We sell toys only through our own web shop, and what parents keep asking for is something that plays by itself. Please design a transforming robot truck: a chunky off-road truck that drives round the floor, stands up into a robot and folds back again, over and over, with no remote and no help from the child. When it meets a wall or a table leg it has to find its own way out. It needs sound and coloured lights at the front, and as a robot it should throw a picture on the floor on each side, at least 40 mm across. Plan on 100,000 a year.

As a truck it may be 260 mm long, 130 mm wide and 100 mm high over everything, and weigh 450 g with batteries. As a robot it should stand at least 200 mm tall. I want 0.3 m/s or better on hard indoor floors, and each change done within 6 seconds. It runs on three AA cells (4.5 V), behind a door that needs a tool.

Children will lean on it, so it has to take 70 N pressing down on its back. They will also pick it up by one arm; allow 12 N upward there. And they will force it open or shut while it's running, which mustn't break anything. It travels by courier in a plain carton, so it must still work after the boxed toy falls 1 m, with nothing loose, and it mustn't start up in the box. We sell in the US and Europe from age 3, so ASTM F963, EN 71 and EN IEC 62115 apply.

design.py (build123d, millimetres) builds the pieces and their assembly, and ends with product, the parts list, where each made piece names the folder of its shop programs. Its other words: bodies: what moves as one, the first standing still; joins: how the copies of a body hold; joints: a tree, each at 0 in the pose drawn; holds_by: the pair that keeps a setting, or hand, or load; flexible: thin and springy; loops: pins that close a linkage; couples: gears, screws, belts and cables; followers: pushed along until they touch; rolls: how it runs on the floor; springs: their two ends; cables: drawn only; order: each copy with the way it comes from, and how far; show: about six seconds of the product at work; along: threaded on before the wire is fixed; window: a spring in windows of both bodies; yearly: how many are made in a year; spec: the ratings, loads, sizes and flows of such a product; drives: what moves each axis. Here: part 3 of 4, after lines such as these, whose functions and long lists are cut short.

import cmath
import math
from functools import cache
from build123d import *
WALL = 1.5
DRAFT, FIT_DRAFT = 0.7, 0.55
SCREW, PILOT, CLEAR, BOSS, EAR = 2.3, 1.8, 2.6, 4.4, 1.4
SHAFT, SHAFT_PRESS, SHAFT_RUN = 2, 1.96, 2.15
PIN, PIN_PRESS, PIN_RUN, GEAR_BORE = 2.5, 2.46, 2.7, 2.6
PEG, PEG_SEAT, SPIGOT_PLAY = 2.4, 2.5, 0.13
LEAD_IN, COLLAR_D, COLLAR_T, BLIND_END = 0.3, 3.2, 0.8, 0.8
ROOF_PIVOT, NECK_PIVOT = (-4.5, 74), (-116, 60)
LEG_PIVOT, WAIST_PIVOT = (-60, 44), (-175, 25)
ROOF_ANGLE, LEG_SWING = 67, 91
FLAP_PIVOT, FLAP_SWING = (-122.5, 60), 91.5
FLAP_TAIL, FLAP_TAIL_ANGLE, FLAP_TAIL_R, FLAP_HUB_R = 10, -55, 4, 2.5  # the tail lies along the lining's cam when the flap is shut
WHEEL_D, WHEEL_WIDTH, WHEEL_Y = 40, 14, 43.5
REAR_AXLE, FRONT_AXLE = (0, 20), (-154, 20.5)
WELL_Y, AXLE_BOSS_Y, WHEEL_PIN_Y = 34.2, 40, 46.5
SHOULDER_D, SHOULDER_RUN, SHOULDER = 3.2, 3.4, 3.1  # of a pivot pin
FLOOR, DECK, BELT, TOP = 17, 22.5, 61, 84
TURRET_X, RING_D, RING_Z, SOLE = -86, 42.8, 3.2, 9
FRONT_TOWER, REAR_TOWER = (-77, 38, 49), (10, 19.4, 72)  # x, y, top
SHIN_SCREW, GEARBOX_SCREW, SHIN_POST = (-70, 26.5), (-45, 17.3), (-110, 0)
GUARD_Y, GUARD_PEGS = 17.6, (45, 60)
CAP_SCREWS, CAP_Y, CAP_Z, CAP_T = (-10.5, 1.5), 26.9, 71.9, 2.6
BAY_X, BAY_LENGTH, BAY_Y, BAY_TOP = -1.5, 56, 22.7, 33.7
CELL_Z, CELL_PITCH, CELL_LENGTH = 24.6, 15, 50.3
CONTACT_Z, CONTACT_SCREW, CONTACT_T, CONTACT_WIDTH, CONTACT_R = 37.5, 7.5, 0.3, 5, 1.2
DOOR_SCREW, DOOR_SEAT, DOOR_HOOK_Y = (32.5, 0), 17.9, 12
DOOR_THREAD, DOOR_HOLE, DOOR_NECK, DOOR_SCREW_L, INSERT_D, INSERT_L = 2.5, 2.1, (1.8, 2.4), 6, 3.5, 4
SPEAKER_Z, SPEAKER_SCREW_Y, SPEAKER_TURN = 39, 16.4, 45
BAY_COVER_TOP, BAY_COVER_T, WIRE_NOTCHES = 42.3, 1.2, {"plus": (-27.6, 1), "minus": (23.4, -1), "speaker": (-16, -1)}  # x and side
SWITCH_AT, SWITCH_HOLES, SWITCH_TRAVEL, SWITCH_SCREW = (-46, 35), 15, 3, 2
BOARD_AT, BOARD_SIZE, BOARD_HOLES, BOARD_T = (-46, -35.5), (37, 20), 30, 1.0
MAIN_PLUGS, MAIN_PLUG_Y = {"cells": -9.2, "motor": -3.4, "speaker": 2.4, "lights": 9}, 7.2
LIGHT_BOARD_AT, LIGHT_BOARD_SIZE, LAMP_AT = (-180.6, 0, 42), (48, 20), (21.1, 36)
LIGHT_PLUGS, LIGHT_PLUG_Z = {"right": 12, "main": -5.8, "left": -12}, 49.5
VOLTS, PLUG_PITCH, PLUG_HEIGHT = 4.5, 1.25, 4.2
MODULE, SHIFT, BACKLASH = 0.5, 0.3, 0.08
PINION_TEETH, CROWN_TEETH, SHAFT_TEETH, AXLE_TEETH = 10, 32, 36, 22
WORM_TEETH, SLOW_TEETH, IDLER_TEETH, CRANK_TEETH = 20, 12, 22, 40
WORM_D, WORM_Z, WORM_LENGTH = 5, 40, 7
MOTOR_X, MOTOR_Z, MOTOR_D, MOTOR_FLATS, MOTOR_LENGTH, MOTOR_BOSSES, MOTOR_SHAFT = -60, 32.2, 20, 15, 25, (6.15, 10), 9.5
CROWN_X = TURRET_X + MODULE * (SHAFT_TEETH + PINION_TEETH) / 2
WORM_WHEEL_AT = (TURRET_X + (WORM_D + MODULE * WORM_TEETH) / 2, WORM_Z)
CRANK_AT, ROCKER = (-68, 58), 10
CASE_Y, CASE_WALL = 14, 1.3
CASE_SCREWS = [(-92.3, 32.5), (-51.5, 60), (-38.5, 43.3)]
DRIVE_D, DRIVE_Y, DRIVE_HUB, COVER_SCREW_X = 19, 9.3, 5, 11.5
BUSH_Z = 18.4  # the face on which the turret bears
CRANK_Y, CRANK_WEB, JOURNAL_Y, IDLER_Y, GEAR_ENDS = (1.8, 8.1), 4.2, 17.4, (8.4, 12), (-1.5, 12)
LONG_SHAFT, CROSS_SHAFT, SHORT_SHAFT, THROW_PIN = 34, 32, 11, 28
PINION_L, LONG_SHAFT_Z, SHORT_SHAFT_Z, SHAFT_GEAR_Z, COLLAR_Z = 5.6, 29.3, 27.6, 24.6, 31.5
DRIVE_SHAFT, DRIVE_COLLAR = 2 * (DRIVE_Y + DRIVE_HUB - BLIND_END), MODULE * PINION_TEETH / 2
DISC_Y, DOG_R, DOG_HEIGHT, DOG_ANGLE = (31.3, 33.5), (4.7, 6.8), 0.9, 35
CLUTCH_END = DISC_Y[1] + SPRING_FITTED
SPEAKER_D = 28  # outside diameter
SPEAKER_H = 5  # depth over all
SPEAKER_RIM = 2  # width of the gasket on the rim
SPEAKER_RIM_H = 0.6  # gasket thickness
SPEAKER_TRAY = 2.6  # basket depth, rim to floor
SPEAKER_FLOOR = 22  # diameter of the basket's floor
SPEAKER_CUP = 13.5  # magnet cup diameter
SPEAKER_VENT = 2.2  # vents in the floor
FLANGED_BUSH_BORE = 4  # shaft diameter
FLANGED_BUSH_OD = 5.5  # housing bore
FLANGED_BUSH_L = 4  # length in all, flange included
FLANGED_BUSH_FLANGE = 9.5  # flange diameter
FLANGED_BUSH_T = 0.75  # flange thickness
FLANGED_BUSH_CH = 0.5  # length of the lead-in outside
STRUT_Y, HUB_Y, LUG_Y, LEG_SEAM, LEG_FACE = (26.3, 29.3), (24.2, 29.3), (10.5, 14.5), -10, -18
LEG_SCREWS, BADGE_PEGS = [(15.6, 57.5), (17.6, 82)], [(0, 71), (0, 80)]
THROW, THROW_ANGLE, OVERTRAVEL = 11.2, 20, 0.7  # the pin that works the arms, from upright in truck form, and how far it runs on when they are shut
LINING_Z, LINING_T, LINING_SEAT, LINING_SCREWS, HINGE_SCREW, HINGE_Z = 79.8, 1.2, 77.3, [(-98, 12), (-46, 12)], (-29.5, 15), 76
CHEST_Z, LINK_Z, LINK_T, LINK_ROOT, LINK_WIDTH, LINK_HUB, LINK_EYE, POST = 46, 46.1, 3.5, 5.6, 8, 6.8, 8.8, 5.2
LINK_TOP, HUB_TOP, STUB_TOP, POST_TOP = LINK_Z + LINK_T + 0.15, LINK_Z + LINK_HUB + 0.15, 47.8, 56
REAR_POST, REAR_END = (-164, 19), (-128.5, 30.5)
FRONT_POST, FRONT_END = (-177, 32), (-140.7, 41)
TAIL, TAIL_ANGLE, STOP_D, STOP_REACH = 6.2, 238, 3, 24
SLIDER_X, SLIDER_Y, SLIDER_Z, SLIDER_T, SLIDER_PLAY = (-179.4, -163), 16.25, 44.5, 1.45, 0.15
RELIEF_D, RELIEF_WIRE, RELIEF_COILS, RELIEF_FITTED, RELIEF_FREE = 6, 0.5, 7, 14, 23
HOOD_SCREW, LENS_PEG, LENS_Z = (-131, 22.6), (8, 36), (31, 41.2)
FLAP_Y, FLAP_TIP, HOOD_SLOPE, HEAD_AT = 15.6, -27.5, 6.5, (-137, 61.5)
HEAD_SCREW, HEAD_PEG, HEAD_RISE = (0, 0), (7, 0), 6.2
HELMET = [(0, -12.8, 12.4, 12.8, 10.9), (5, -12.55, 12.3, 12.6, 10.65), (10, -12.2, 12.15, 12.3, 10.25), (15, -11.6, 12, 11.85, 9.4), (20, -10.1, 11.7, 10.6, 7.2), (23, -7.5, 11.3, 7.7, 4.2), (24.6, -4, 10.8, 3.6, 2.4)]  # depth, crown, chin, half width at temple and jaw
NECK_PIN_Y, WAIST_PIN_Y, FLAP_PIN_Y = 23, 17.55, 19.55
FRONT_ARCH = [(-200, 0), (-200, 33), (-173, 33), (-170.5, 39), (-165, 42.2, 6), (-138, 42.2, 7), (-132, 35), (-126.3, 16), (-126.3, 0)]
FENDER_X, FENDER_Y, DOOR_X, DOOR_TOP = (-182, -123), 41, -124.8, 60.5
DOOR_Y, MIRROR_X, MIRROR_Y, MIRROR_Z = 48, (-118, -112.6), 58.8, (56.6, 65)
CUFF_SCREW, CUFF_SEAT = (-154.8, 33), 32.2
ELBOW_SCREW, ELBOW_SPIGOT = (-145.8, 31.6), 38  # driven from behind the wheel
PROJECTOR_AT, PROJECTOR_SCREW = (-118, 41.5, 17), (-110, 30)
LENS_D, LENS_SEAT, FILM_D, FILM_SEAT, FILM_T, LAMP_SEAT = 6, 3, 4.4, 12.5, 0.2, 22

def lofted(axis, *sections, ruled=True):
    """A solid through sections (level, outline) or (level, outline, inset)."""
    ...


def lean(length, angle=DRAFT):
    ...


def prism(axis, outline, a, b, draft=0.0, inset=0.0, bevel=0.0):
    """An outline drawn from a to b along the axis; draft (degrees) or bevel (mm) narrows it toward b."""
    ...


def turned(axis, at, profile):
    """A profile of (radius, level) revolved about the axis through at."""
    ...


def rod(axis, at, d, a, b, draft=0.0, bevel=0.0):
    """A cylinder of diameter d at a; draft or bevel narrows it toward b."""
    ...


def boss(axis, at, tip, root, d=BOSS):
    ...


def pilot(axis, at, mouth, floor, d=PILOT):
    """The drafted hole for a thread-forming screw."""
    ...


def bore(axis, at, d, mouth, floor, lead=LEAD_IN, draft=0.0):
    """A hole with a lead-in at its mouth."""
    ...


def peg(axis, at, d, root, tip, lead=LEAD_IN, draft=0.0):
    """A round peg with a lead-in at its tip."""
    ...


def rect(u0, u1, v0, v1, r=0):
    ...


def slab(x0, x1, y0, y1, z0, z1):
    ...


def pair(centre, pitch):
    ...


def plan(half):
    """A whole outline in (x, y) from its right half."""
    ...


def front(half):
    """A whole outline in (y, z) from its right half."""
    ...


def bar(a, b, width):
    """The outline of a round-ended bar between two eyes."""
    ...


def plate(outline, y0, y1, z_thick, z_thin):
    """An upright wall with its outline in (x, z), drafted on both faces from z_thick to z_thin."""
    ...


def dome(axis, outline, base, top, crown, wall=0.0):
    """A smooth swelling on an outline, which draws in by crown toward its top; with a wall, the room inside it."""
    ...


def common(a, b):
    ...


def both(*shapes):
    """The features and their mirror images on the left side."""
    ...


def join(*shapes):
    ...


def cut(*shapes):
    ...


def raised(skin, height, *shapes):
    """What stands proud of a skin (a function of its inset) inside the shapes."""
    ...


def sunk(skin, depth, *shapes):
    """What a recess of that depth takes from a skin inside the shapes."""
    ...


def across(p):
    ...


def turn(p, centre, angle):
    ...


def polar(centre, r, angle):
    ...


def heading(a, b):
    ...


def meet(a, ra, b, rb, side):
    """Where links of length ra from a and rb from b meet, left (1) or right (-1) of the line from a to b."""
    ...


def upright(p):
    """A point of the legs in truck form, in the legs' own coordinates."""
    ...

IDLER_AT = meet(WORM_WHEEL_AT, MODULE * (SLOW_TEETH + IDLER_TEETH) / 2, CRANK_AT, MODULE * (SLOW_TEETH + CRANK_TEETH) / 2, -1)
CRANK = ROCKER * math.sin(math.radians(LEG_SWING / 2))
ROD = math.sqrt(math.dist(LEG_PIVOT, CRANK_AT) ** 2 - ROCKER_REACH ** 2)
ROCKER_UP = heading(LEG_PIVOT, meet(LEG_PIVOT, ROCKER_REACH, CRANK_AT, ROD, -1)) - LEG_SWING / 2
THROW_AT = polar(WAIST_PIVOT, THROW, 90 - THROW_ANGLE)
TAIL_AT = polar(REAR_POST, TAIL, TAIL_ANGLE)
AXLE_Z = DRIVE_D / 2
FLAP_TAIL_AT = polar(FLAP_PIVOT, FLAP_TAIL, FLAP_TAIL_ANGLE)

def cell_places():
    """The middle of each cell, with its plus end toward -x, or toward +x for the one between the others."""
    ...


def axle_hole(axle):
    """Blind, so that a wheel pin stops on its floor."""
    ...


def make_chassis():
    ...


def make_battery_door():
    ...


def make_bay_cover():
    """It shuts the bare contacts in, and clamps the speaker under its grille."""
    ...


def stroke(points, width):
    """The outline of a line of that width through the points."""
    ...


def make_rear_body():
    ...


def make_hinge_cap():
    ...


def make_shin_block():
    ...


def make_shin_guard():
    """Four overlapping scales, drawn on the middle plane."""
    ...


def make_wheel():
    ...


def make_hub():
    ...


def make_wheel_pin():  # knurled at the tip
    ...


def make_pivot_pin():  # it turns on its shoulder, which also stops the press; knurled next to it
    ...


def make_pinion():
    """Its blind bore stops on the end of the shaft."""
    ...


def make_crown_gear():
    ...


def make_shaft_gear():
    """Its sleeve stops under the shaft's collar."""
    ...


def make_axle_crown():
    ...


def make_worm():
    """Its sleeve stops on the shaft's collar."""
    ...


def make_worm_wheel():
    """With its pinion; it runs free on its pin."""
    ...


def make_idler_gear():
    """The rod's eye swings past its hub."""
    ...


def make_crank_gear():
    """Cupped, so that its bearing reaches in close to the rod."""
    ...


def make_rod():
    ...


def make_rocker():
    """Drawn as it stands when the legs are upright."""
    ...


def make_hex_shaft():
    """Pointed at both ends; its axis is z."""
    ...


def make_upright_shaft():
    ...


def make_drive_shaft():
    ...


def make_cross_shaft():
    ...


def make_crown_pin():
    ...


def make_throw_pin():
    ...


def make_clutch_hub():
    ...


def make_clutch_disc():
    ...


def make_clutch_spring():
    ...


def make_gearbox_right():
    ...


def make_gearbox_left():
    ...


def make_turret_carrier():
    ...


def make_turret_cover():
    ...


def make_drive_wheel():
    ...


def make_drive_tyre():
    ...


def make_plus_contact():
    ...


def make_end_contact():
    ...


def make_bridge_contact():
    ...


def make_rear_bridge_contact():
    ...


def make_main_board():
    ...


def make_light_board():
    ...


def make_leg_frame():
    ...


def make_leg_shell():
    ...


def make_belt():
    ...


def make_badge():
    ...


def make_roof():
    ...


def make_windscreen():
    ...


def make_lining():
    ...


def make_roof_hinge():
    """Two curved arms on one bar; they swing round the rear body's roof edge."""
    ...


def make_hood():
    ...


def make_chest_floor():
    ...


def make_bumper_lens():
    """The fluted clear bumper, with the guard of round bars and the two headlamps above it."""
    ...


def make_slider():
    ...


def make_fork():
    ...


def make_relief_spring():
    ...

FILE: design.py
def swing_link(post, end):
    """A channel that deepens toward its tall hub on the chest; it also holds a projector's wires."""
    length, half, place = math.dist(post, end), LINK_WIDTH / 2, Pos(*post) * Rot(Z=heading(post, end))
    side = [(0, LINK_Z), (length, LINK_Z), (length, LINK_Z + LINK_T), (length - 6, LINK_Z + LINK_T), (6, LINK_Z + LINK_ROOT), (0, LINK_Z + LINK_ROOT)]
    join(place * prism("y", side, -half, half), rod("z", end, LINK_EYE, LINK_Z, LINK_Z + LINK_T), rod("z", post, LINK_EYE, LINK_Z, LINK_Z + LINK_HUB))
    cut(place * prism("z", bar((7.5, 0), (length - 7, 0), 2.8), LINK_Z + 2.5, LINK_Z + LINK_HUB, -1))


def link_bore(at, draft=0.0):
    return bore("z", at, POST + 0.15, LINK_Z, LINK_Z + LINK_HUB + 1, draft=draft)


def make_front_link():
    ends = (0, 0), (math.dist(FRONT_POST, FRONT_END), 0)
    with BuildPart() as link:
        swing_link(*ends)
        cut([link_bore(p) for p in ends])
    return link.part


def make_rear_link_right():
    with BuildPart() as link:
        swing_link(REAR_POST, REAR_END)
        join(prism("z", bar(REAR_POST, TAIL_AT, 4.4), LINK_Z, LINK_Z + LINK_T), rod("z", TAIL_AT, PEG, LINK_Z + 1, SLIDER_Z + 0.25))
        cut(link_bore(REAR_POST, FIT_DRAFT), link_bore(REAR_END))
    return link.part


def left(right):
    with BuildPart() as piece:
        add(right)
        mirror(about=Plane.XZ, mode=Mode.REPLACE)
    return piece.part


def make_rear_link_left():
    return left(make_rear_link_right())


def on_flap(p):
    """A point of the chest, in the coordinates of the shut flap."""
    return (*turn((p[0] - HEAD_AT[0], p[1] - HEAD_AT[1]), (0, 0), -HOOD_SLOPE), *p[2:])


def flap_arm():
    """The outline of the flap's hinge arm, with the rounded tail that the roof's lining presses forward."""
    corners = [(-126.6, 57.6), (*polar(FLAP_TAIL_AT, FLAP_TAIL_R * 1.3, FLAP_TAIL_ANGLE - 42), 1), polar(FLAP_TAIL_AT, FLAP_TAIL_R - 0.3, FLAP_TAIL_ANGLE + 50),
               polar(FLAP_TAIL_AT, FLAP_TAIL_R - 0.5, FLAP_TAIL_ANGLE + 110), (*polar(FLAP_PIVOT, FLAP_HUB_R + 0.4, 62), 2), (-126, 63.4)]
    return [(7, 0.8), (7.1, -0.6), *map(on_flap, corners)]


def make_flap():
    """The middle of the hood; its underside lies on z = 0."""
    pivot, hub_y = on_flap(FLAP_PIVOT), FLAP_PIN_Y - SHOULDER
    with BuildPart() as flap:
        join(prism("z", rect(FLAP_TIP, 11.6, -FLAP_Y, FLAP_Y, 3.4), 0, WALL), prism("z", rect(-23, -11.5, -9, 9, 1.5), 1, 2.1), both(prism("z", rect(3, 9, 10, 14.5, 1), 1, 3.2, 12)))
        arm = prism("y", flap_arm(), 11, 17).fuse(rod("y", on_flap(FLAP_TAIL_AT), 2 * FLAP_TAIL_R, 11, 17))
        join(both(common(arm, prism("z", rect(0, 30, 12.7, FLAP_Y - 0.05), 1, -18, DRAFT)), rod("y", pivot, 2 * FLAP_HUB_R - 0.6, 14, hub_y)))
        cut([rod("z", (x - HEAD_RISE, y), CLEAR, -1, 3) for x, y in (HEAD_SCREW, HEAD_PEG)], both(bore("y", pivot, PIN_PRESS, hub_y, 12, 0.2)))
        cut(prism("z", rect(-22, -13, -7.8, 7.8, 1), -1, 0.6), both([prism("z", [(x - 2.4, FLAP_Y + 0.5), (x, FLAP_Y - 1.3, 1), (x + 2.4, FLAP_Y + 0.5)], -1, 3) for x in (-6, -0.5)]))  # pocket under the scoop; edge notches
    return flap.part


@cache
def helmet(inset=0.0):
    """The skin of the head: round over the crown, narrowing to the jaw."""
    shrink = 1 - inset / HELMET[-1][0]
    return lofted("z", *((-depth * shrink, plan([(crown, temple, 0.68 * temple), (3, temple, 9), (chin, jaw, min(2.5, 0.7 * jaw))]), inset) for depth, crown, chin, temple, jaw in HELMET), ruled=False)

def make_head():
    """Its back lies on z = 0, it looks down -z, and its crown is toward -x."""
    ahead = lambda outline, back=0, draft=1: prism("z", outline, back, -30, draft)
    prow = lambda outline, nose, cheek: common(ahead(outline, -14, 1.5), prism("x", front([(0, -nose), (12, -cheek), (12, 0)]), -15, 15))
    cheek_face = lambda depth: prism("x", [(3, depth - 25.4), (12, depth - 20.6), (12, -30), (3, -30)], -15, 15)
    with BuildPart() as head:
        join(helmet())
        # the forked crest, the brow with its nose piece, and the jaw plates under a ridge on each side
        join(raised(helmet, 1.2, ahead(plan([(-16, 5.2), (-8, 6.4), (-4, 5.8), (-1, 2.8)])).cut(ahead(plan([(-17, 1.2), (-8.5, 1.3), (-6, 0)]), 1, -1))))
        join(common(raised(helmet, 2.2, ahead(plan([(-2.4, 0), (-3, 2.8), (-4.8, 5.8), (-3.2, 10.3), (-1, 10.5), (0.4, 3.4), (2.3, 2)]), -14, 1.5))[0], prow(rect(-8, 5, -12, 12), 28.4, 21)))
        join(raised(helmet, 0.6, prism("y", [(5.2, 0), (5.6, -18), (15, -19.5), (15, 0)], -16, 16)), raised(helmet, 1.2, both(prism("y", [(3.9, 0), (4.3, -18.6), (5.9, -18.6), (6.2, 0)], 8, 16))))
        # visor, mouth plate, and the cheek guards with their louvres
        join(prow(plan([(-1.8, 10.1), (3, 9.9), (5.6, 0)]), 26.4, 21.2), prow(plan([(3.4, 6), (8, 4.6), (12.2, 2.8)]), 25.5, 20.1))
        join(both(ahead([(3.5, 7.2), (3.3, 10.9), (5.6, 11.1), (12.1, 7), (12.1, 4.4), (9.5, 4.4)], -14, 1.5).cut(cheek_face(0))))
        cut(both([common(ahead(stroke([(x, y), (x + 0.8, y + 1.7)], 0.9), -14, 0), cheek_face(0.6)) for x, y in ((5.3, 7.7), (7, 6.8), (8.7, 5.9))]))
        cut(both(ahead([(-0.6, 11.2), (2.6, 11.2), (1.6, 14), (-0.6, 14)], -14.5, -2)))  # temple vents
        cut(helmet(WALL))
        inside = [boss("z", HEAD_SCREW, 0, -29, 4), prism("z", rect(1, 13, -0.6, 0.6), 0, -29, -0.6), rod("z", HEAD_PEG, 3.4, 0, -29, -0.6)]
        join([common(feature, helmet(0.7)) for feature in inside], rod("z", HEAD_PEG, PEG, WALL, -2))
        cut(pilot("z", HEAD_SCREW, 1, -10))
    return head.part


# Arms

@cache
def fender(inset=0.0):
    nose_x, tail_x = FENDER_X
    stations = [(nose_x - 1, 46.4, 50.2), (-165, 48.8, 55.5), (-150, 49.6, 58), (-146, 49.8, 61), (-126, 50, 63), (tail_x, 50, 62.5)]  # x, outer face, top
    skin = lofted("x", *((x, [(38 - 2 * inset, 10), (y - 0.5, 10), (y, 42), (y - 0.4, z - 0.5, 3), (38 - 2 * inset, z + 0.6)], inset) for x, y, z in stations))
    return skin.cut(prism("z", [(-190, 30), (nose_x + inset, 30), (nose_x + inset, FENDER_Y), (nose_x + inset + 0.3, 55), (-190, 55)], 0, 70))


@cache
def door_skin(inset=0.0):
    return prism("x", [(DOOR_Y, 10), (49.5 - inset, 10), (50.2 - inset, 40), (49.4 - inset, 65), (DOOR_Y, 65)], -126, -60)


def mirror_glass():
    return prism("x", rect(50.6, MIRROR_Y - 1.2, MIRROR_Z[0] + 1.3, MIRROR_Z[1] - 1.3, 0.8), MIRROR_X[1] + 0.5, MIRROR_X[1] - 1.6, 2)


@cache
def make_arm_right():
    (nose_x, tail_x), arch = FENDER_X, FRONT_ARCH
    door = [(-125, 16), (-67.2, 14, 1), (-67.2, 59.3, 0.8), (-112, DOOR_TOP), (-115, 58), (-119.5, 58), (-122.5, 61), (-125, 61)]
    side = lambda outline: prism("y", outline, 48.4, 53)
    with BuildPart() as arm:
        join(common(fender(), slab(-190, tail_x, FENDER_Y, 55, 16, 70)), common(door_skin(), prism("y", door, 47, 52)))
        flare = [(-174.5, 38), (-173, 42), (-166.5, 46, 8), (-136.5, 46, 9), (-128.6, 36), (-123.2, 16), (-135, 16), (-150, 38)]
        join(raised(fender, 1.7, prism("y", flare, 45, 54)))
        # side lamp, shovel, louvred vent and cowl seams on the fender; sill and rubbing strip on the door
        vent = [(-135.3, 58), (-135, 47.5), (-129, 52.8), (-129.3, 58.3)]
        join(raised(fender, 0.8, prism("y", rect(-175, -165, 47.6, 50.6, 0.6), 46, 53), side(bar((-141, 50.5), (-131.5, 44), 3))))
        cut(sunk(fender, 0.5, side(vent).cut(*[side(rect(-136, -128, z, z + 0.8)) for z in (49.4, 50.9, 52.4, 53.9, 55.4, 56.9)]), side(rect(-126.8, -126.2, 38, 60)), side(stroke([(-145.5, 56.5), (-138.5, 59)], 0.6))),
            sunk(fender, -0.4, side(bar((-140, 49.8), (-132.5, 44.7), 1.2)), prism("y", rect(-174.1, -165.9, 48.5, 49.7), 46, 53)))
        join(raised(door_skin, 1.1, side([(-122, 17), (-68.5, 15.2), (-68.5, 18.7), (-122, 20.5)])), raised(door_skin, 0.8, side(rect(-115, -71, 31, 34.5, 1))))
        cut(fender(WALL).cut(slab(-125.5, -110, DOOR_Y, 55, 0, 70)), slab(DOOR_X, -110, 30, DOOR_Y, 0, DOOR_TOP))
        cut(sunk(door_skin, 0.6, prism("y", stroke([(-121, 56), (-121, 25), (-68, 23.5)], 1), 48.4, 53), side(rect(-82, -71.5, 48, 55, 1.5))))
        join(raised(door_skin, 1, side(rect(-81.5, -72, 50.5, 52.5, 0.8))))
        # the mirror's rounded housing on its foot
        (nose_m, back_m), (low, high) = MIRROR_X, MIRROR_Z
        housing = [(44, low - 0.2), (MIRROR_Y, low + 0.1, 1.8), (MIRROR_Y, high - 0.1, 1.8), (44, high + 0.2)]
        shell = lofted("x", (back_m + 1, housing), (nose_m + 1.3, housing), (nose_m + 0.4, housing, 0.4), (nose_m - 0.3, housing, 1.3))
        join(common(shell, prism("y", rect(nose_m, back_m, 45, 75), DOOR_Y, 63, 1)), prism("y", rect(nose_m + 0.3, back_m - 0.3, 50, low + 1.2, 1), DOOR_Y + 0.5, 52.2, 8))
        cut(mirror_glass())
        # wheel house, bumper end and inner wall
        house = common(prism("y", arch, 49.2, WELL_Y, DRAFT, -1.5), prism("y", rect(-178.2, -110, 15.9, 50), 55, 30, DRAFT))
        join(common(house, fender(0.5).fuse(slab(-179, -120, 30, 42, 10, 50))))
        join(common(prism("y", rect(-186, -170, 33.3, 40.9, 1), WELL_Y, 46.8, 1.5), slab(-190, nose_x, 30, 50, 30, 50)), common(prism("y", rect(-184, -177.5, 32, 40.8), WELL_Y, 46, -1), slab(nose_x, -170, 30, 50, 30, 50)))
        cut(prism("y", arch, 55, WELL_Y + WALL, DRAFT, -0.15), prism("y", rect(-184.5, -179, 34.8, 39.5), 33, 44.8, 1.5), prism("y", [(-180, 23), (-171, 15.9), (-180, 15)], 30, 40))
        join(rod("y", FRONT_AXLE, 6, WELL_Y - WALL, WELL_Y + 1), boss("y", FRONT_AXLE, AXLE_BOSS_Y, WELL_Y + 1, 5.8), boss("y", CUFF_SCREW, 41.5, WELL_Y + 1), boss("y", ELBOW_SCREW, ELBOW_SPIGOT + EAR, WELL_Y + 1, BOSS + 2.7))
        join([prism("y", rect(FRONT_AXLE[0] + u - 0.6, FRONT_AXLE[0] + u + 0.6, 16.5, 24.2), WELL_Y + 0.5, WELL_Y - 1.2, 3) for u in (-5, -2.2, 2.2, 5)])  # ribs beside the axle's boss
        join(boss("y", PROJECTOR_SCREW, PROJECTOR_AT[1] + EAR / 2, DOOR_Y + 0.5))
        cut(axle_hole(FRONT_AXLE), pilot("y", CUFF_SCREW, 42, 33), pilot("y", PROJECTOR_SCREW, 41, DOOR_Y + 0.3))
        cut(boss("y", ELBOW_SCREW, ELBOW_SPIGOT, 33, BOSS + SPIGOT_PLAY), rod("y", ELBOW_SCREW, CLEAR, 37, 41))
    return arm.part


def make_arm_left():
    return left(make_arm_right())


@cache
def make_forearm_right():
    shelf = [(-152, WELL_Y), (-144.5, 45, 3), (-137, 45, 3), (-133.5, 37), (-124.8, WELL_Y), (-124.8, 26.7, 3.5), (-132.5, 26.7, 3), (-137, 31), (-152, 31)]

    def limb(x0, x1, z0, z1, top, r, inset=0.0):
        """A length of arm, half round across."""
        section = [(WELL_Y + 3, z0 - 0.2), (top, z0 + 0.3, r), (top, z1 - 0.3, r), (WELL_Y + 3, z1 + 0.2)]
        return common(prism("x", section, x0 - 1, x1 + 1, inset=inset), prism("y", rect(x0, x1, 20, 45), WELL_Y + (inset > 0), 26, 4, inset))
    upper_arm = lambda inset=0.0: limb(-153, -134.6, 26.2, 39.8, 30.1, 3.2, inset)
    cuff = lambda inset=0.0: limb(-160.2, -149.4, 24.6, 41.4, 28, 5.4, inset)
    fist = lambda inset=0.0: dome("y", rect(-175.8, -159.6, 24, 41.8, 3.6), WELL_Y + 0.1 * inset, 29.3, 2, inset)
    finger = lambda outline, top: dome("y", outline, 31.4, top, 1.1)
    with BuildPart() as forearm:
        join(upper_arm(), cuff(), limb(-162, -159, 26.4, 39.6, 28.9, 4), fist())
        # four curled fingers, the thumb across them, and the ball and heel of the hand
        join([finger(rect(-174.6, -167, z, z + 4.3, 1.7), 27.6) for z in (25.2, 28.9, 32.6, 36.3)], finger(rect(-169.4, -164.2, 27.4, 40.8, 2.4), 27.1),
             finger(rect(-166.4, -160.8, 33.2, 40.5, 2.4), 27.5), finger(rect(-166.6, -160.8, 25.3, 32.9, 2.4), 27.9))
        # vents on the cuff; ribs and engraved lines on the upper arm
        join(raised(cuff, 0.5, [slab(x, x + 1, 27, 35, z, z + 3.4) for x in (-158.4, -156.4, -154.4, -152.4) for z in (24, 38.6)]))
        join(raised(upper_arm, 0.4, [slab(x, x + 1, 30.1, 33, 37, 41) for x in (-147.5, -145.7, -143.9)]))
        cut(sunk(upper_arm, 0.35, [prism("y", stroke(line, 0.6), 29, 31) for line in ([(-137.5, 35.2), (-142, 35.2), (-144, 33)], [(-137.5, 32.8), (-141.5, 32.8)], [(-137.5, 30.4), (-142.5, 30.4)])]))
        join(prism("y", [(-151.5, 45), (-151.5, 39), (-135, 39), (-125, 42.5), (-125, 45)], WELL_Y, 32))  # the web under the shelf
        bosses = [rod("y", CUFF_SCREW, 8.2, WELL_Y + 2, 27, -1), boss("y", ELBOW_SCREW, ELBOW_SPIGOT, 29)]
        cut([room.cut(*bosses) for room in (upper_arm(WALL), cuff(WALL), fist(WALL))])
        join(common(bosses[1], slab(-160, -130, 31, 40, 20, 40)))
        # the shelf that rides on the swing links
        join(common(prism("z", shelf, 43, CHEST_Z), prism("x", [(24, 44.6), (WELL_Y, 44.4), (46, 44.6), (46, 47), (24, 47)], -160, -120)))
        join([peg("z", p, POST, CHEST_Z - 0.5, LINK_TOP) for p in (REAR_END, FRONT_END)])
        cut([pilot("z", p, 50, 43) for p in (REAR_END, FRONT_END)], rod("y", CUFF_SCREW, CLEAR, 31, 35), rod("y", CUFF_SCREW, 4.9, CUFF_SEAT, 27, -2), pilot("y", ELBOW_SCREW, ELBOW_SPIGOT + 1, 31.4))
    return forearm.part


def make_forearm_left():
    return left(make_forearm_right())


# Projector: it shines down -z; lens, film and lamp each stop on a shoulder

def make_projector_tube():
    x, z = PROJECTOR_SCREW[0] - PROJECTOR_AT[0], PROJECTOR_SCREW[1] - PROJECTOR_AT[2]
    with BuildPart() as tube:
        join(turned("z", (0, 0), [(LENS_D / 2 + 0.2, 0), (4.4, 0), (4.1, LAMP_SEAT), (2.6, LAMP_SEAT), (2.53, LAMP_SEAT - 5.5), (2.3, FILM_SEAT), (1.75, FILM_SEAT), (1.75, FILM_SEAT - 1),
                                  (2.5, LENS_SEAT), (LENS_D / 2 + 0.04, LENS_SEAT), (LENS_D / 2 + 0.07, 0.4)]))
        join(plate([(3.6, 0), (x + 3, 0), (x + 2.8, z + 3), (3.6, z + 3)], -EAR / 2 - lean(z), EAR / 2 + lean(z), 0, z + 4))
        cut(prism("y", bar((x, z), (x, z + 8), CLEAR), -2, 2))
    return tube.part


def make_projector_lens():
    """Plano-convex, focal length 10; a flat on the flange keeps the gate off the tube."""
    with BuildPart() as lens:
        with BuildSketch(Plane.XZ):
            with BuildLine():
                Polyline((2.4, -1.4), (LENS_D / 2, -1.4), (LENS_D / 2, 0), (0, 0), (0, -2.03))
                RadiusArc((0, -2.03), (2.4, -1.4), -4.9)
            make_face()
        revolve(axis=Axis.Z)
        cut(slab(LENS_D / 2 - 0.55, LENS_D, -LENS_D, LENS_D, -3, 1))
    return lens.part


def make_projector_film():
    with BuildPart() as film:
        Cylinder(FILM_D / 2, FILM_T, align=(Align.CENTER, Align.CENTER, Align.MIN))
    return film.part


# Bought parts

def make_screw(length, washer=False, d=SCREW):
    """A pan-head thread-forming screw, or one with a washer head."""
    k = d / SCREW
    head = [(3.2, 0), (3.2, 0.5), (2.1, 0.5)] if washer else [(2.2, 0), (2.2, 1.1)]
    with BuildPart() as screw:
        join(turned("z", (0, 0), [(0, -length), (0.25 * k, -length), (d / 2, -length + 1.8 * k), (d / 2, 0), *((r * k, z * k) for r, z in (*head, (1.9, 1.6), (1.45, 1.9), (0, 1.9)))]))
        cut(slab(-1.1 * k, 1.1 * k, -0.25, 0.25, 0.9, 2), slab(-0.25, 0.25, -1.1 * k, 1.1 * k, 0.9, 2))
    return screw.part


def make_captive_screw():
    """A pan-head screw whose neck turns freely in a hole that its thread cannot pass again."""
    r, (neck, free) = DOOR_THREAD / 2, DOOR_NECK
    with BuildPart() as screw:
        join(turned("z", (0, 0), [(0, -DOOR_SCREW_L), (r - 0.3, -DOOR_SCREW_L), (r, 0.3 - DOOR_SCREW_L), (r, -free), (neck / 2, -free), (neck / 2, 0), (2.25, 0), (2.25, 1.1), (1.9, 1.6), (1.45, 1.9), (0, 1.9)]))
        cut(slab(-1.1, 1.1, -0.25, 0.25, 0.9, 2), slab(-0.25, 0.25, -1.1, 1.1, 0.9, 2))
    return screw.part


def make_insert():
    with BuildPart() as insert:
        Cylinder(INSERT_D / 2, INSERT_L, align=(Align.CENTER, Align.CENTER, Align.MAX))
        Cylinder(DOOR_THREAD / 2, INSERT_L, align=(Align.CENTER, Align.CENTER, Align.MAX), mode=Mode.SUBTRACT)
    return insert.part


def make_flanged_bush_bush():
    with BuildPart() as bush:
        with Locations((0, 0, FLANGED_BUSH_T - FLANGED_BUSH_L)):
            Cylinder(FLANGED_BUSH_OD / 2, FLANGED_BUSH_L, align=(Align.CENTER, Align.CENTER, Align.MIN))
        chamfer(bush.edges().filter_by(GeomType.CIRCLE).sort_by(Axis.Z)[0], FLANGED_BUSH_CH, FLANGED_BUSH_CH * math.tan(math.radians(30)), reference=bush.faces().filter_by(GeomType.CYLINDER)[0])
        Cylinder(FLANGED_BUSH_FLANGE / 2, FLANGED_BUSH_T, align=(Align.CENTER, Align.CENTER, Align.MIN))
        Cylinder(FLANGED_BUSH_BORE / 2, 3 * FLANGED_BUSH_L, mode=Mode.SUBTRACT)
        rims = bush.edges().filter_by(GeomType.CIRCLE)
        chamfer(rims.group_by(Axis.Z)[-1].sort_by(SortBy.RADIUS)[0], 0.3 * FLANGED_BUSH_T)
        fillet(rims.group_by(Axis.Z)[-1].sort_by(SortBy.RADIUS)[-1], 0.2 * FLANGED_BUSH_T)
    return bush.part


def make_motor():
    """Size 130: the can's front lies on z = 0, its flats face y."""
    can = lambda less, a, b: common(rod("z", (0, 0), MOTOR_D - less, a, b), slab(-11, 11, (less - MOTOR_FLATS) / 2, (MOTOR_FLATS - less) / 2, -30, 1))
    with BuildPart() as motor:
        join(can(0, 0, -20), can(1, -20, -MOTOR_LENGTH), rod("z", (0, 0), MOTOR_BOSSES[0], 1.6, -1), rod("z", (0, 0), MOTOR_BOSSES[1], -20, -MOTOR_LENGTH - 2))
        join([slab(x - 0.2, x + 0.2, -1, 1, -MOTOR_LENGTH - 3, -MOTOR_LENGTH) for x in (-6.6, 6.6)])
        cut(rod("z", (0, 0), SHAFT + 0.04, -2.6, 2))
    return motor.part


def make_motor_shaft():
    with BuildPart() as spindle:
        join(turned("z", (0, 0), [(0, -2.5), (SHAFT / 2, -2.5), (SHAFT / 2, MOTOR_SHAFT - 0.2), (SHAFT / 2 - 0.2, MOTOR_SHAFT), (0, MOTOR_SHAFT)]))
    return spindle.part


def make_speaker_basket():
    a, b, g = SPEAKER_D / 2 - SPEAKER_RIM - 0.8, SPEAKER_FLOOR / 2, -SPEAKER_RIM_H
    with BuildPart() as basket:
        with BuildSketch(Plane.XZ):  # 0.5 mm sheet, pressed to a tray with a flat rim
            with BuildLine():
                Polyline((0, -SPEAKER_TRAY), (b, -SPEAKER_TRAY), (a, g), (SPEAKER_D / 2, g), (SPEAKER_D / 2, g - 0.5), (a + 0.5, g - 0.5), (b + 0.4, -SPEAKER_TRAY - 0.5), (0, -SPEAKER_TRAY - 0.5), close=True)
            make_face()
        revolve(axis=Axis.Z)
        with PolarLocations((SPEAKER_CUP + SPEAKER_FLOOR) / 4, 6):
            Cylinder(SPEAKER_VENT / 2, 100, mode=Mode.SUBTRACT)
        with Locations((0, 0, -SPEAKER_H)):
            Cylinder(SPEAKER_CUP / 2, SPEAKER_H - SPEAKER_TRAY, align=(Align.CENTER, Align.CENTER, Align.MIN))  # the magnet in its cup
        fillet(basket.edges().group_by(Axis.Z)[0], 0.5)
    return basket.part


def make_speaker_cone():
    a, g, c = SPEAKER_D / 2 - SPEAKER_RIM, -SPEAKER_RIM_H, SPEAKER_CUP * 0.36
    roll, low = 0.07 * SPEAKER_D, -SPEAKER_TRAY + 0.6
    with BuildPart() as cone:
        with BuildSketch(Plane.XZ):  # rim, roll, cone and dome: one curve drawn twice, 0.25 mm apart
            with BuildLine():
                for up in (0, 0.25):
                    Line((a - 0.02, g + up), (a - 0.8, g + up))
                    ThreePointArc((a - 0.8, g + up), (a - 0.8 - roll / 2, g + up + 0.1 * roll), (a - 0.8 - roll, g + up))
                    Line((a - 0.8 - roll, g + up), (c, low + up))
                    ThreePointArc((c, low + up), (c / 2, low + up + 0.19 * c), (0, low + up + 0.25 * c))
                Line((a - 0.02, g), (a - 0.02, g + 0.25))
                Line((0, low + 0.25 * c), (0, low + 0.25 * c + 0.25))
            make_face()
        revolve(axis=Axis.Z)
    return cone.part


def make_speaker_gasket():
    with BuildPart() as gasket:
        Cylinder(SPEAKER_D / 2, SPEAKER_RIM_H, align=(Align.CENTER, Align.CENTER, Align.MAX))
        Cylinder(SPEAKER_D / 2 - SPEAKER_RIM, SPEAKER_RIM_H, align=(Align.CENTER, Align.CENTER, Align.MAX), mode=Mode.SUBTRACT)
    return gasket.part


def make_speaker_terminals():
    wide = (SPEAKER_FLOOR - SPEAKER_CUP) / 2 - 0.6
    with BuildPart() as terminals:
        with Locations((0, -(SPEAKER_FLOOR + SPEAKER_CUP) / 4, -SPEAKER_TRAY - 0.5)):
            Box(SPEAKER_CUP * 0.38, wide, 0.6, align=(Align.CENTER, Align.CENTER, Align.MAX))
        with Locations((-SPEAKER_CUP * 0.1, -(SPEAKER_FLOOR + SPEAKER_CUP) / 4, -SPEAKER_TRAY - 1.1), (SPEAKER_CUP * 0.1, -(SPEAKER_FLOOR + SPEAKER_CUP) / 4, -SPEAKER_TRAY - 1.1)):
            Cylinder(min(wide, SPEAKER_CUP * 0.2) * 0.4, 0.2, align=(Align.CENTER, Align.CENTER, Align.MAX))  # solder
    return terminals.part


def make_switch():
    """A slide switch with two ears, size SS-12F15; its lever points to -z."""
    with BuildPart() as switch:
        join(slab(-9.75, 9.75, -2.9, 2.9, 0, 0.5), slab(-5.3, 5.3, -2.9, 2.9, 0, 5), [slab(x - 0.25, x + 0.25, -0.8, 0.8, 5, 8) for x in (-3, 0, 3)])
        cut([rod("z", p, SWITCH_SCREW + 0.2, -1, 1) for p in pair((0, 0), SWITCH_HOLES)], slab(-1.5 - SWITCH_TRAVEL / 2, 1.5 + SWITCH_TRAVEL / 2, -1.55, 1.55, -1, 1), slab(-4, 4, -2.3, 2.3, 0.5, 3))
    return switch.part


def make_switch_lever():
    with BuildPart() as lever:
        join(slab(-1.5, 1.5, -1.5, 1.5, -7, 1), slab(-2.4, 2.4, -2.25, 2.25, 0.55, 2.95))
    return lever.part


def make_cell():
    with BuildPart() as cell:
        join(turned("z", (0, 0), [(0, 0), (6.75, 0), (7.15, 0.5), (7.15, 48.6), (6.75, 49.1), (2.55, 49.1), (2.55, CELL_LENGTH), (0, CELL_LENGTH)]))
    return cell.part


def make_lamp():
    with BuildPart() as lamp:
        join(rod("z", (0, 0), 5, 0, 8.6))
        fillet(lamp.edges().sort_by(Axis.Z)[-1], 2.4)
        join(rod("z", (0, 0), 5.8, 0, 1), [slab(x - 0.25, x + 0.25, -0.25, 0.25, -4, 0) for x in (-1.25, 1.25)])
    return lamp.part



def swung(pivot, to, angle):
    return Pos(to[0], 0, to[1]) * Rot(Y=angle) * Pos(-pivot[0], 0, -pivot[1])


def swivelled(pivot, to, angle, side):
    return Pos(to[0], side * to[1]) * Rot(Z=side * angle) * Pos(-pivot[0], -side * pivot[1])


def facing(origin, z, x=None):
    return Plane(origin=origin, x_dir=x, z_dir=z).location


def geared(at, angle):
    return Pos(at[0], 0, at[1]) * Rot(Y=-angle)


def mesh(angle, teeth, at, mate_teeth, mate_at):
    """The angle of the gear that meshes with one at this angle."""
    line = heading(at, mate_at)
    return line + 180 + 180 / mate_teeth - (angle - line) * teeth / mate_teeth


NECK = turn(NECK_PIVOT, ROOF_PIVOT, -ROOF_ANGLE)
WAIST = meet(NECK, math.dist(NECK_PIVOT, WAIST_PIVOT), LEG_PIVOT, math.dist(LEG_PIVOT, WAIST_PIVOT), -1)
PITCH = heading(NECK_PIVOT, WAIST_PIVOT) - heading(NECK, WAIST)
LEG_ANGLE = (heading(LEG_PIVOT, WAIST_PIVOT) - heading(LEG_PIVOT, WAIST)) % 360
STROKE = THROW * (math.sin(math.radians(THROW_ANGLE + LEG_ANGLE - PITCH)) - math.sin(math.radians(THROW_ANGLE)))
SLIDE = max(STROKE - OVERTRAVEL, 0)
THROW_DROP = THROW_AT[1] - turn(THROW_AT, WAIST_PIVOT, PITCH - LEG_ANGLE)[1]
CAM_TURN = ROOF_ANGLE - PITCH
CAM_SHIFT = (NECK_PIVOT[0] - FLAP_PIVOT[0]) * (math.sin(math.radians(FLAP_TAIL_ANGLE - CAM_TURN)) - math.sin(math.radians(FLAP_TAIL_ANGLE)))
FLAP_ANGLE = CAM_TURN + math.degrees(math.asin(CAM_SHIFT / FLAP_TAIL))
SPREAD = 270 - TAIL_ANGLE + math.degrees(math.asin((TAIL_AT[0] + SLIDE - REAR_POST[0]) / TAIL))
ELBOW = turn(REAR_END, REAR_POST, SPREAD)
WRIST = meet(FRONT_POST, math.dist(FRONT_POST, FRONT_END), ELBOW, math.dist(FRONT_END, REAR_END), 1)
YAW = heading(ELBOW, WRIST) - heading(REAR_END, FRONT_END)
ROCKER_EYE = polar(LEG_PIVOT, ROCKER, ROCKER_UP + LEG_SWING - LEG_ANGLE)
CRANK_EYE = meet(CRANK_AT, CRANK, ROCKER_EYE, ROD, 1)
CRANK_ANGLE = heading(CRANK_AT, CRANK_EYE)
IDLER_ANGLE = mesh(CRANK_ANGLE, CRANK_TEETH, CRANK_AT, SLOW_TEETH, IDLER_AT)
WORM_WHEEL_ANGLE = mesh(IDLER_ANGLE, IDLER_TEETH, IDLER_AT, SLOW_TEETH, WORM_WHEEL_AT)
HALF_TOOTH = 180 / PINION_TEETH

SIDES = (1, -1)  # right, left
UP, DOWN, AHEAD, BACK, RIGHT, LEFT = (0, 0, 1), (0, 0, -1), (-1, 0, 0), (1, 0, 0), (0, 1, 0), (0, -1, 0)
base_at = Location()
roof_at = swung(ROOF_PIVOT, ROOF_PIVOT, ROOF_ANGLE)
chest_at = swung(NECK_PIVOT, NECK, PITCH)
flap_at = chest_at * swung(FLAP_PIVOT, FLAP_PIVOT, FLAP_ANGLE)
head_at = flap_at * swung((0, 0), HEAD_AT, -HOOD_SLOPE)
legs_at = swung((0, 0), LEG_PIVOT, LEG_ANGLE - LEG_SWING)
turret_at = Pos(TURRET_X, 0, 0)
clutch_at = [legs_at * Rot(Z=a) for a in (0, 180)]
rear_link_at = {s: chest_at * swivelled(REAR_POST, REAR_POST, SPREAD, s) for s in SIDES}
front_link_at = {s: chest_at * swivelled((0, 0), FRONT_POST, heading(FRONT_POST, WRIST), s) for s in SIDES}
arm_at = {s: chest_at * swivelled(REAR_END, ELBOW, YAW, s) for s in SIDES}
projector_at = [arm_at[s] * Pos(PROJECTOR_AT[0], s * PROJECTOR_AT[1], PROJECTOR_AT[2]) for s in SIDES]
wheel_at = [facing((REAR_AXLE[0], s * WHEEL_Y, REAR_AXLE[1]), (0, s, 0), BACK) for s in SIDES]
wheel_at += [arm_at[s] * facing((FRONT_AXLE[0], s * WHEEL_Y, FRONT_AXLE[1]), (0, s, 0), AHEAD) for s in SIDES]
drive_wheel_at = [facing((TURRET_X, s * DRIVE_Y, AXLE_Z), (0, s, 0), UP) for s in SIDES]
motor_at = facing((MOTOR_X, 0, MOTOR_Z), AHEAD, RIGHT)
speaker_at = Pos(BAY_X, 0, SPEAKER_Z) * Rot(Z=SPEAKER_TURN - 90)
bay_at = [Pos(BAY_X, 0, 0) * Rot(Z=a) * Pos(CONTACT_SCREW - BAY_LENGTH / 2, 0, CONTACT_Z) for a in (0, 180)]
contact_at = [p * Pos(0, y, 0) for y in (CELL_PITCH, -CELL_PITCH / 2) for p in bay_at]


def screws(frame, places, level, out, sides=SIDES):
    """Screws whose heads face out (UP or DOWN) at that level, on these sides."""
    return [frame * facing((p[0], s * p[1], level), out) for p in places for s in sides]


if __name__ == "__main__":
    wheel, hub, wheel_pin, pivot_pin, pinion = make_wheel(), make_hub(), make_wheel_pin(), make_pivot_pin(), make_pinion()
    short_screw, long_screw, washer_screw = make_screw(6), make_screw(8), make_screw(5, washer=True)
    assembly = Compound(children=[
        base_at * make_chassis(),  # Chassis-1
        base_at * make_battery_door(),  # Battery door-1
        base_at * make_bay_cover(),  # Bay cover-1
        base_at * make_rear_body(),  # Rear body-1
        base_at * make_shin_block(),  # Shin block-1
        *[Pos(0, s * GUARD_Y, 0) * make_shin_guard() for s in SIDES],  # Shin guard
        *[Pos(0, s * CAP_Y, CAP_Z) * make_hinge_cap() for s in SIDES],  # Hinge cap
        *[p * wheel for p in wheel_at],  # Wheel
        *[p * Pos(0, 0, WHEEL_PIN_Y - WHEEL_Y - 0.2) * hub for p in wheel_at],  # Hub
        *[p * Pos(0, 0, WHEEL_PIN_Y - WHEEL_Y) * wheel_pin for p in wheel_at],  # Wheel pin
        base_at * make_gearbox_right(),  # Gearbox right-1
        base_at * make_gearbox_left(),  # Gearbox left-1
        motor_at * make_motor(),  # Motor-1
        motor_at * make_motor_shaft(),  # Motor shaft-1
        motor_at * Pos(0, 0, MOTOR_SHAFT + BLIND_END - PINION_L) * Rot(Z=90 - HALF_TOOTH * (1 + CROWN_TEETH / PINION_TEETH)) * pinion,  # Pinion-1
        Pos(CROWN_X, 0, MOTOR_Z - MODULE * PINION_TEETH / 2) * Rot(Z=HALF_TOOTH) * make_crown_gear(),  # Crown gear-1
        Pos(CROWN_X, 0, SHORT_SHAFT_Z) * make_crown_pin(),  # Crown pin-1
        Pos(TURRET_X, 0, LONG_SHAFT_Z) * make_upright_shaft(),  # Upright shaft-1
        Pos(TURRET_X, 0, SHAFT_GEAR_Z) * make_shaft_gear(),  # Shaft gear-1
        Pos(TURRET_X, 0, WORM_Z) * Rot(Z=WORM_TEETH * WORM_WHEEL_ANGLE) * make_worm(),  # Worm-1
        facing((TURRET_X, 0, LONG_SHAFT_Z - LONG_SHAFT / 2 + PINION_L - BLIND_END), DOWN, BACK) * pinion,  # Pinion-2
        *[facing(across(p), RIGHT) * make_cross_shaft() for p in (WORM_WHEEL_AT, IDLER_AT)],  # Cross shaft
        geared(WORM_WHEEL_AT, WORM_WHEEL_ANGLE) * make_worm_wheel(),  # Worm wheel-1
        geared(IDLER_AT, IDLER_ANGLE) * make_idler_gear(),  # Idler gear-1
        geared(CRANK_AT, CRANK_ANGLE) * make_crank_gear(),  # Crank gear-1
        geared(CRANK_EYE, heading(CRANK_EYE, ROCKER_EYE)) * make_rod(),  # Rod-1
        legs_at * make_rocker(),  # Rocker-1
        legs_at * facing((0, 0, 0), RIGHT, UP) * make_hex_shaft(),  # Hex shaft-1
        *[p * make_clutch_hub() for p in clutch_at],  # Clutch hub
        *[p * make_clutch_disc() for p in clutch_at],  # Clutch disc
        *[p * facing((0, DISC_Y[1], 0), RIGHT) * make_clutch_spring() for p in clutch_at],  # Clutch spring
        facing((TURRET_X, 0, BUSH_Z + FLANGED_BUSH_T), DOWN) * make_flanged_bush_bush(),  # Turret bush-1
        turret_at * make_turret_carrier(),  # Turret carrier-1
        turret_at * make_turret_cover(),  # Turret cover-1
        facing((TURRET_X, 0, AXLE_Z), RIGHT) * make_drive_shaft(),  # Drive shaft-1
        facing((TURRET_X, DRIVE_COLLAR, AXLE_Z), LEFT, UP) * make_axle_crown(),  # Axle crown-1
        *[p * make_drive_wheel() for p in drive_wheel_at],  # Drive wheel
        *[p * make_drive_tyre() for p in drive_wheel_at],  # Drive tyre
        contact_at[0] * make_plus_contact(),  # Plus contact-1
        contact_at[1] * make_end_contact(),  # End contact-1
        contact_at[2] * make_bridge_contact(),  # Bridge contact-1
        contact_at[3] * make_rear_bridge_contact(),  # Rear bridge contact-1
        *[p * facing((CELL_LENGTH / 2, 0, CELL_Z), AHEAD) * make_cell() for p in cell_places()],  # Cell
        speaker_at * make_speaker_basket(),  # Speaker basket-1
        speaker_at * make_speaker_cone(),  # Speaker cone-1
        speaker_at * make_speaker_gasket(),  # Speaker gasket-1
        speaker_at * make_speaker_terminals(),  # Speaker terminals-1
        Pos(*SWITCH_AT, DECK) * make_switch(),  # Switch-1
        Pos(SWITCH_AT[0] - SWITCH_TRAVEL / 2, SWITCH_AT[1], DECK) * make_switch_lever(),  # Switch lever-1
        Pos(*BOARD_AT, DECK) * make_main_board(),  # Main board-1
        legs_at * make_leg_frame(),  # Leg frame-1
        legs_at * make_leg_shell(),  # Leg shell-1
        legs_at * make_belt(),  # Belt-1
        legs_at * make_badge(),  # Badge-1
        legs_at * facing(across(upright(THROW_AT)), RIGHT) * make_throw_pin(),  # Throw pin-1
        roof_at * make_roof(),  # Roof-1
        roof_at * make_windscreen(),  # Windscreen-1
        roof_at * make_lining(),  # Lining-1
        roof_at * make_roof_hinge(),  # Roof hinge-1
        chest_at * make_chest_floor(),  # Chest floor-1
        chest_at * make_hood(),  # Hood-1
        chest_at * make_bumper_lens(),  # Bumper lens-1
        chest_at * facing(LIGHT_BOARD_AT, AHEAD, LEFT) * make_light_board(),  # Light board-1
        chest_at * Pos(SLIDE, 0, 0) * make_slider(),  # Slider-1
        chest_at * Pos(STROKE - OVERTRAVEL, 0, 0) * make_fork(),  # Fork-1

        chest_at * facing((SLIDE + (sum(SLIDER_X) - RELIEF_FITTED) / 2, 0, SLIDER_Z), BACK) * make_relief_spring(),  # Relief spring-1
        *[chest_at * facing((p[0], s * y, p[1]), (0, s, 0)) * pivot_pin for p, y in ((NECK_PIVOT, NECK_PIN_Y), (WAIST_PIVOT, WAIST_PIN_Y), (FLAP_PIVOT, FLAP_PIN_Y)) for s in SIDES],  # Pivot pin
        head_at * make_flap(),  # Flap-1
        head_at * Pos(-HEAD_RISE, 0, 0) * make_head(),  # Head-1
        rear_link_at[1] * make_rear_link_right(),  # Rear link right-1
        rear_link_at[-1] * make_rear_link_left(),  # Rear link left-1
        *[front_link_at[s] * make_front_link() for s in SIDES],  # Front link
        arm_at[1] * make_arm_right(),  # Arm right-1
        arm_at[-1] * make_arm_left(),  # Arm left-1
        arm_at[1] * make_forearm_right(),  # Forearm right-1
        arm_at[-1] * make_forearm_left(),  # Forearm left-1
        *[p * make_projector_tube() for p in projector_at],  # Projector tube
        *[p * Pos(0, 0, LENS_SEAT) * make_projector_lens() for p in projector_at],  # Projector lens
        *[p * Pos(0, 0, FILM_SEAT) * make_projector_film() for p in projector_at],  # Projector film
        *[p * facing((0, 0, LAMP_SEAT + 1), DOWN, BACK) * make_lamp() for p in projector_at],  # Projector lamp
        *[facing((x, -CASE_Y, z), LEFT) * long_screw for x, z in CASE_SCREWS],  # Gearbox screw
        facing((CRANK_AT[0], JOURNAL_Y + 0.2, CRANK_AT[1]), RIGHT) * washer_screw,  # Crank screw-1
        *[p * facing((0, CLUTCH_END, 0), RIGHT) * washer_screw for p in clutch_at],  # Clutch screw
        *[p * short_screw for p in screws(base_at, [GEARBOX_SCREW], DECK + EAR, UP)],  # Mounting screw
        *[p * short_screw for p in screws(turret_at, pair((0, 0), 2 * COVER_SCREW_X), 5.2, DOWN, [1])],  # Turret screw
        *[p * Pos(0, 0, CONTACT_T) * washer_screw for p in contact_at],  # Contact screw
        *[p * long_screw for p in screws(base_at, [(BAY_X, SPEAKER_SCREW_Y)], BAY_COVER_TOP, UP)],  # Speaker screw
        *[p * make_screw(5, d=SWITCH_SCREW) for p in screws(base_at, pair(SWITCH_AT, SWITCH_HOLES), DECK + 0.5, UP, [1])],  # Switch screw
        *[p * short_screw for p in screws(base_at, pair(BOARD_AT, BOARD_HOLES), DECK + BOARD_T, UP, [1])],  # Board screw
        *[p * short_screw for p in screws(base_at, [SHIN_SCREW], DECK + EAR, UP)],  # Shin screw
        *[p * long_screw for t in (FRONT_TOWER, REAR_TOWER) for p in screws(base_at, [t], t[2] - WALL, DOWN)],  # Body screw
        *[p * long_screw for p in screws(base_at, [(x, CAP_Y) for x in CAP_SCREWS], CAP_Z - CAP_T, DOWN)],  # Cap screw
        facing((*DOOR_SCREW, DOOR_SEAT), DOWN) * make_captive_screw(),  # Door screw-1
        facing((*DOOR_SCREW, DOOR_SEAT + EAR), DOWN) * make_insert(),  # Door insert-1
        *[legs_at * facing((LEG_SEAM + WALL, s * y, z), BACK) * long_screw for y, z in LEG_SCREWS for s in SIDES],  # Leg screw
        *[p * short_screw for p in screws(roof_at, LINING_SCREWS, 76, DOWN) + screws(roof_at, [HINGE_SCREW], HINGE_Z, DOWN)],  # Roof screw
        *[p * long_screw for p in screws(chest_at, [FRONT_POST, HOOD_SCREW], CHEST_Z - WALL, DOWN)],  # Hood screw
        *[p * washer_screw for s in SIDES for p in screws(arm_at[s], [REAR_END, FRONT_END], LINK_TOP, UP, [s])],  # Shoulder screw
        *[arm_at[s] * facing((x, s * y, z), (0, out * s, 0)) * long_screw for s in SIDES for (x, z), y, out in ((CUFF_SCREW, CUFF_SEAT, -1), (ELBOW_SCREW, ELBOW_SPIGOT + EAR, 1))],  # Forearm screw
        *[arm_at[s] * facing((PROJECTOR_SCREW[0], s * (PROJECTOR_AT[1] - EAR / 2), PROJECTOR_SCREW[1]), (0, -s, 0)) * short_screw for s in SIDES],  # Projector screw
        head_at * Pos(HEAD_SCREW[0] - HEAD_RISE, HEAD_SCREW[1], WALL) * long_screw,  # Head screw-1
    ])


def at(frame, *p):
    return list((frame * Pos(*p)).position)


def way(frame, v):
    return [b - a for a, b in zip(at(frame, 0, 0, 0), at(frame, *v))]


def copies(name, *numbers):
    return [f"{name}-{n}" for n in numbers]


def made(name, material, finish, **more):
    return {name: {"folder": name.lower().replace(" ", "_"), "material": material, "finish": finish, **more}}


def put(names, source=None, travel=20, frame=base_at):
    step = {"put": names if isinstance(names, list) else [names]}
    return step | {"from": way(frame, source), "travel": travel} if source else step


def threaded(names, frame, *moves):
    """Put in by several straight moves, given from its place outward."""
    return {"put": [names], "path": [way(frame, m) for m in moves]}


def hinge(name, on, moves, frame, p, axis, span=None, **more):
    return {"name": name, "type": "hinge", "on": on, "moves": moves, "at": at(frame, *p), "axis": way(frame, axis), **({"range": span} if span else {}), **more}


BLUE, RED, ORANGE, BLACK, GREY, WHITE = "#1238c8 plastic", "#c8202c plastic", "#f0a838 plastic", "#1c1c1e plastic", "#8c9096 plastic", "white plastic"
POM, STEEL = "acetal (POM)", "cold-heading steel C10C"
WASHER_SCREW = {"bought": "washer-head tapping screw 2.3x5", "material": "steel", "finish": "zinc steel", "grams": 0.35, "threads": [{"male": True, "d": SCREW, "pitch": -1.0, "from": [0, 0, 0], "to": [0, 0, -5]}]}
MOTOR, SWITCH = "small brushed DC motor 130, 3 to 6 V, 12000 rpm, knurled shaft", "slide switch SPDT with screw ears, 3 mm travel, 30 V 1 A"
SPEAKER = "small loudspeaker 28 x 5, 32 ohm, 0.25 W"
HAND = {1: "right", -1: "left"}
MOTOR_SPEED = 9000 * 6  # degrees a second under load
SHAFT_RATIO = CROWN_TEETH * SHAFT_TEETH / PINION_TEETH ** 2
LIFT_RATIO = SHAFT_RATIO * WORM_TEETH * IDLER_TEETH * CRANK_TEETH / SLOW_TEETH ** 2
AXLE_RATIO = SHAFT_RATIO * AXLE_TEETH / PINION_TEETH
RUN = 24


def lead(d, colour, *runs):
    """A wire through runs of (body, frame, points)."""
    stops = [(body, Vector(at(frame, *p))) for body, frame, points in runs for p in points]
    places = [p for _, p in stops]
    ways = [(b - a).normalized() for a, b in zip(places[:1] + places, places[1:] + places[-1:])]
    return {"d": d, "finish": f"{colour} plastic", "through": [[body, list(p), list(v)] for (body, p), v in zip(stops, ways)]}


def main_plug(name, pole=0):
    """Out of a plug on the main board, to the height at which the wires run."""
    x, y = BOARD_AT[0] + MAIN_PLUGS[name] + pole * PLUG_PITCH / 2, BOARD_AT[1] + MAIN_PLUG_Y
    return [(x, y, DECK + BOARD_T + PLUG_HEIGHT), (x + 0.4, y - 0.2, 30.5)]


def light_plug(name, pole=0):
    y = LIGHT_PLUGS[name] + pole * PLUG_PITCH / 2
    return [(LIGHT_BOARD_AT[0] + PLUG_HEIGHT, y, LIGHT_PLUG_Z), (-173, y, LIGHT_PLUG_Z + 0.4)]


def base_leads():
    (x, y), notch, skirt = SWITCH_AT, {name: x for name, (x, _) in WIRE_NOTCHES.items()}, BAY_Y + BAY_COVER_T
    low, over = BAY_TOP + 0.7, BAY_COVER_TOP + 1.3
    plus, minus = at(contact_at[0], -5 - CONTACT_T, 0, -1.8), at(contact_at[1], -4.4, 0, CONTACT_T + 0.4)
    out = lambda name, side, dx=0: [(notch[name] + dx, side * v, low) for v in (skirt - 2.2, skirt + 1.4)]
    base = lambda colour, *points: lead(0.9, colour, ("base", base_at, points))
    return [base("red", plus, *out("plus", 1), (-31, 29.5, 35.5), (-41, 33.5, 36), (x, y, DECK + 8)),
            base("red", (x - 3, y, DECK + 8), (-45, 37, 36.5), (-34, 33, 42), (-27, 22, over), (-27, 0, over), (-27, -24, over), (-37, -33, 34.5), (-50, -32, 31.8), *main_plug("cells", -1)[::-1]),
            base("black", minus, (notch["minus"], -18.6, 37.5), *out("minus", -1), (18, -28.5, 35), (0, -29, 35.5), (-26, -32, 34.5), (-39, -34.5, 32.5), (-50, -33.3, 31.2), *main_plug("cells", 1)[::-1]),
            *(base(colour, (MOTOR_X + MOTOR_LENGTH + 2.6, -6.6 * s, MOTOR_Z + 1), (-32.1, -6.6 * s, 38), (-31.6, -6.6 * s - 2.5, over + 0.8 - 0.6 * s), (-29.5, -18, over + 1.2 - 0.6 * s), (-30, -26, over - 0.6 * s),
                   (-41, -30.5, 33.5 - 0.6 * s), *main_plug("motor", s)[::-1]) for s, colour in zip(SIDES, ("yellow", "blue"))),
            *(base("white", *(at(speaker_at, -1.35 * s, v, -4.3) for v in (-8.9, -16.5)), *out("speaker", -1, -0.55 * s), (-21, -27.5 + 0.6 * s, 35), (-36, -27 + 0.6 * s, 32), *main_plug("speaker", s)[::-1]) for s in SIDES)]


def light_lead(pole, colour):
    """A core of the ribbon that passes the roof's pivot, runs up its hinge and between roof and lining, and passes the neck's pivot into the chest."""
    arm = [polar(ROOF_PIVOT, r, a) for r, a in ((6, 262), (16, 258), (22.5, 238), (23, 212), (24.5, 190))]
    beside = lambda *points: [(x, y - 0.4 * pole, z) for x, y, z in points]
    return lead(0.7, colour, ("base", base_at, [*main_plug("lights", pole), *beside((-34, -27.5, 39), (-28, -23, 46), (-21, -15, 52), (-10, -12.5, 68), (-4.5, -14.5, 73.5))]),
                ("roof", roof_at, beside(*((x, -18.2, z) for x, z in arm), (-34.5, -18.5, 74.2), (-37.2, -19.3, 78.5), (-38.8, -19.6, 81.3), (-43, -20, 81.75), (-104, -27, 81.75), (-109.4, -27, 81.3), (-111.3, -27, 78), (-113.5, -27, 68), (-116, -27, 61.5))),
                ("chest", chest_at, [*beside((-124, -27.2, 57), (-134, -27, 56.5), (-148, -22, 56), (-156.5, -17, 55.5), (-161, -12.5, 54), (-168, -6.5, 51.5)), *light_plug("main", -pole)[::-1]]))
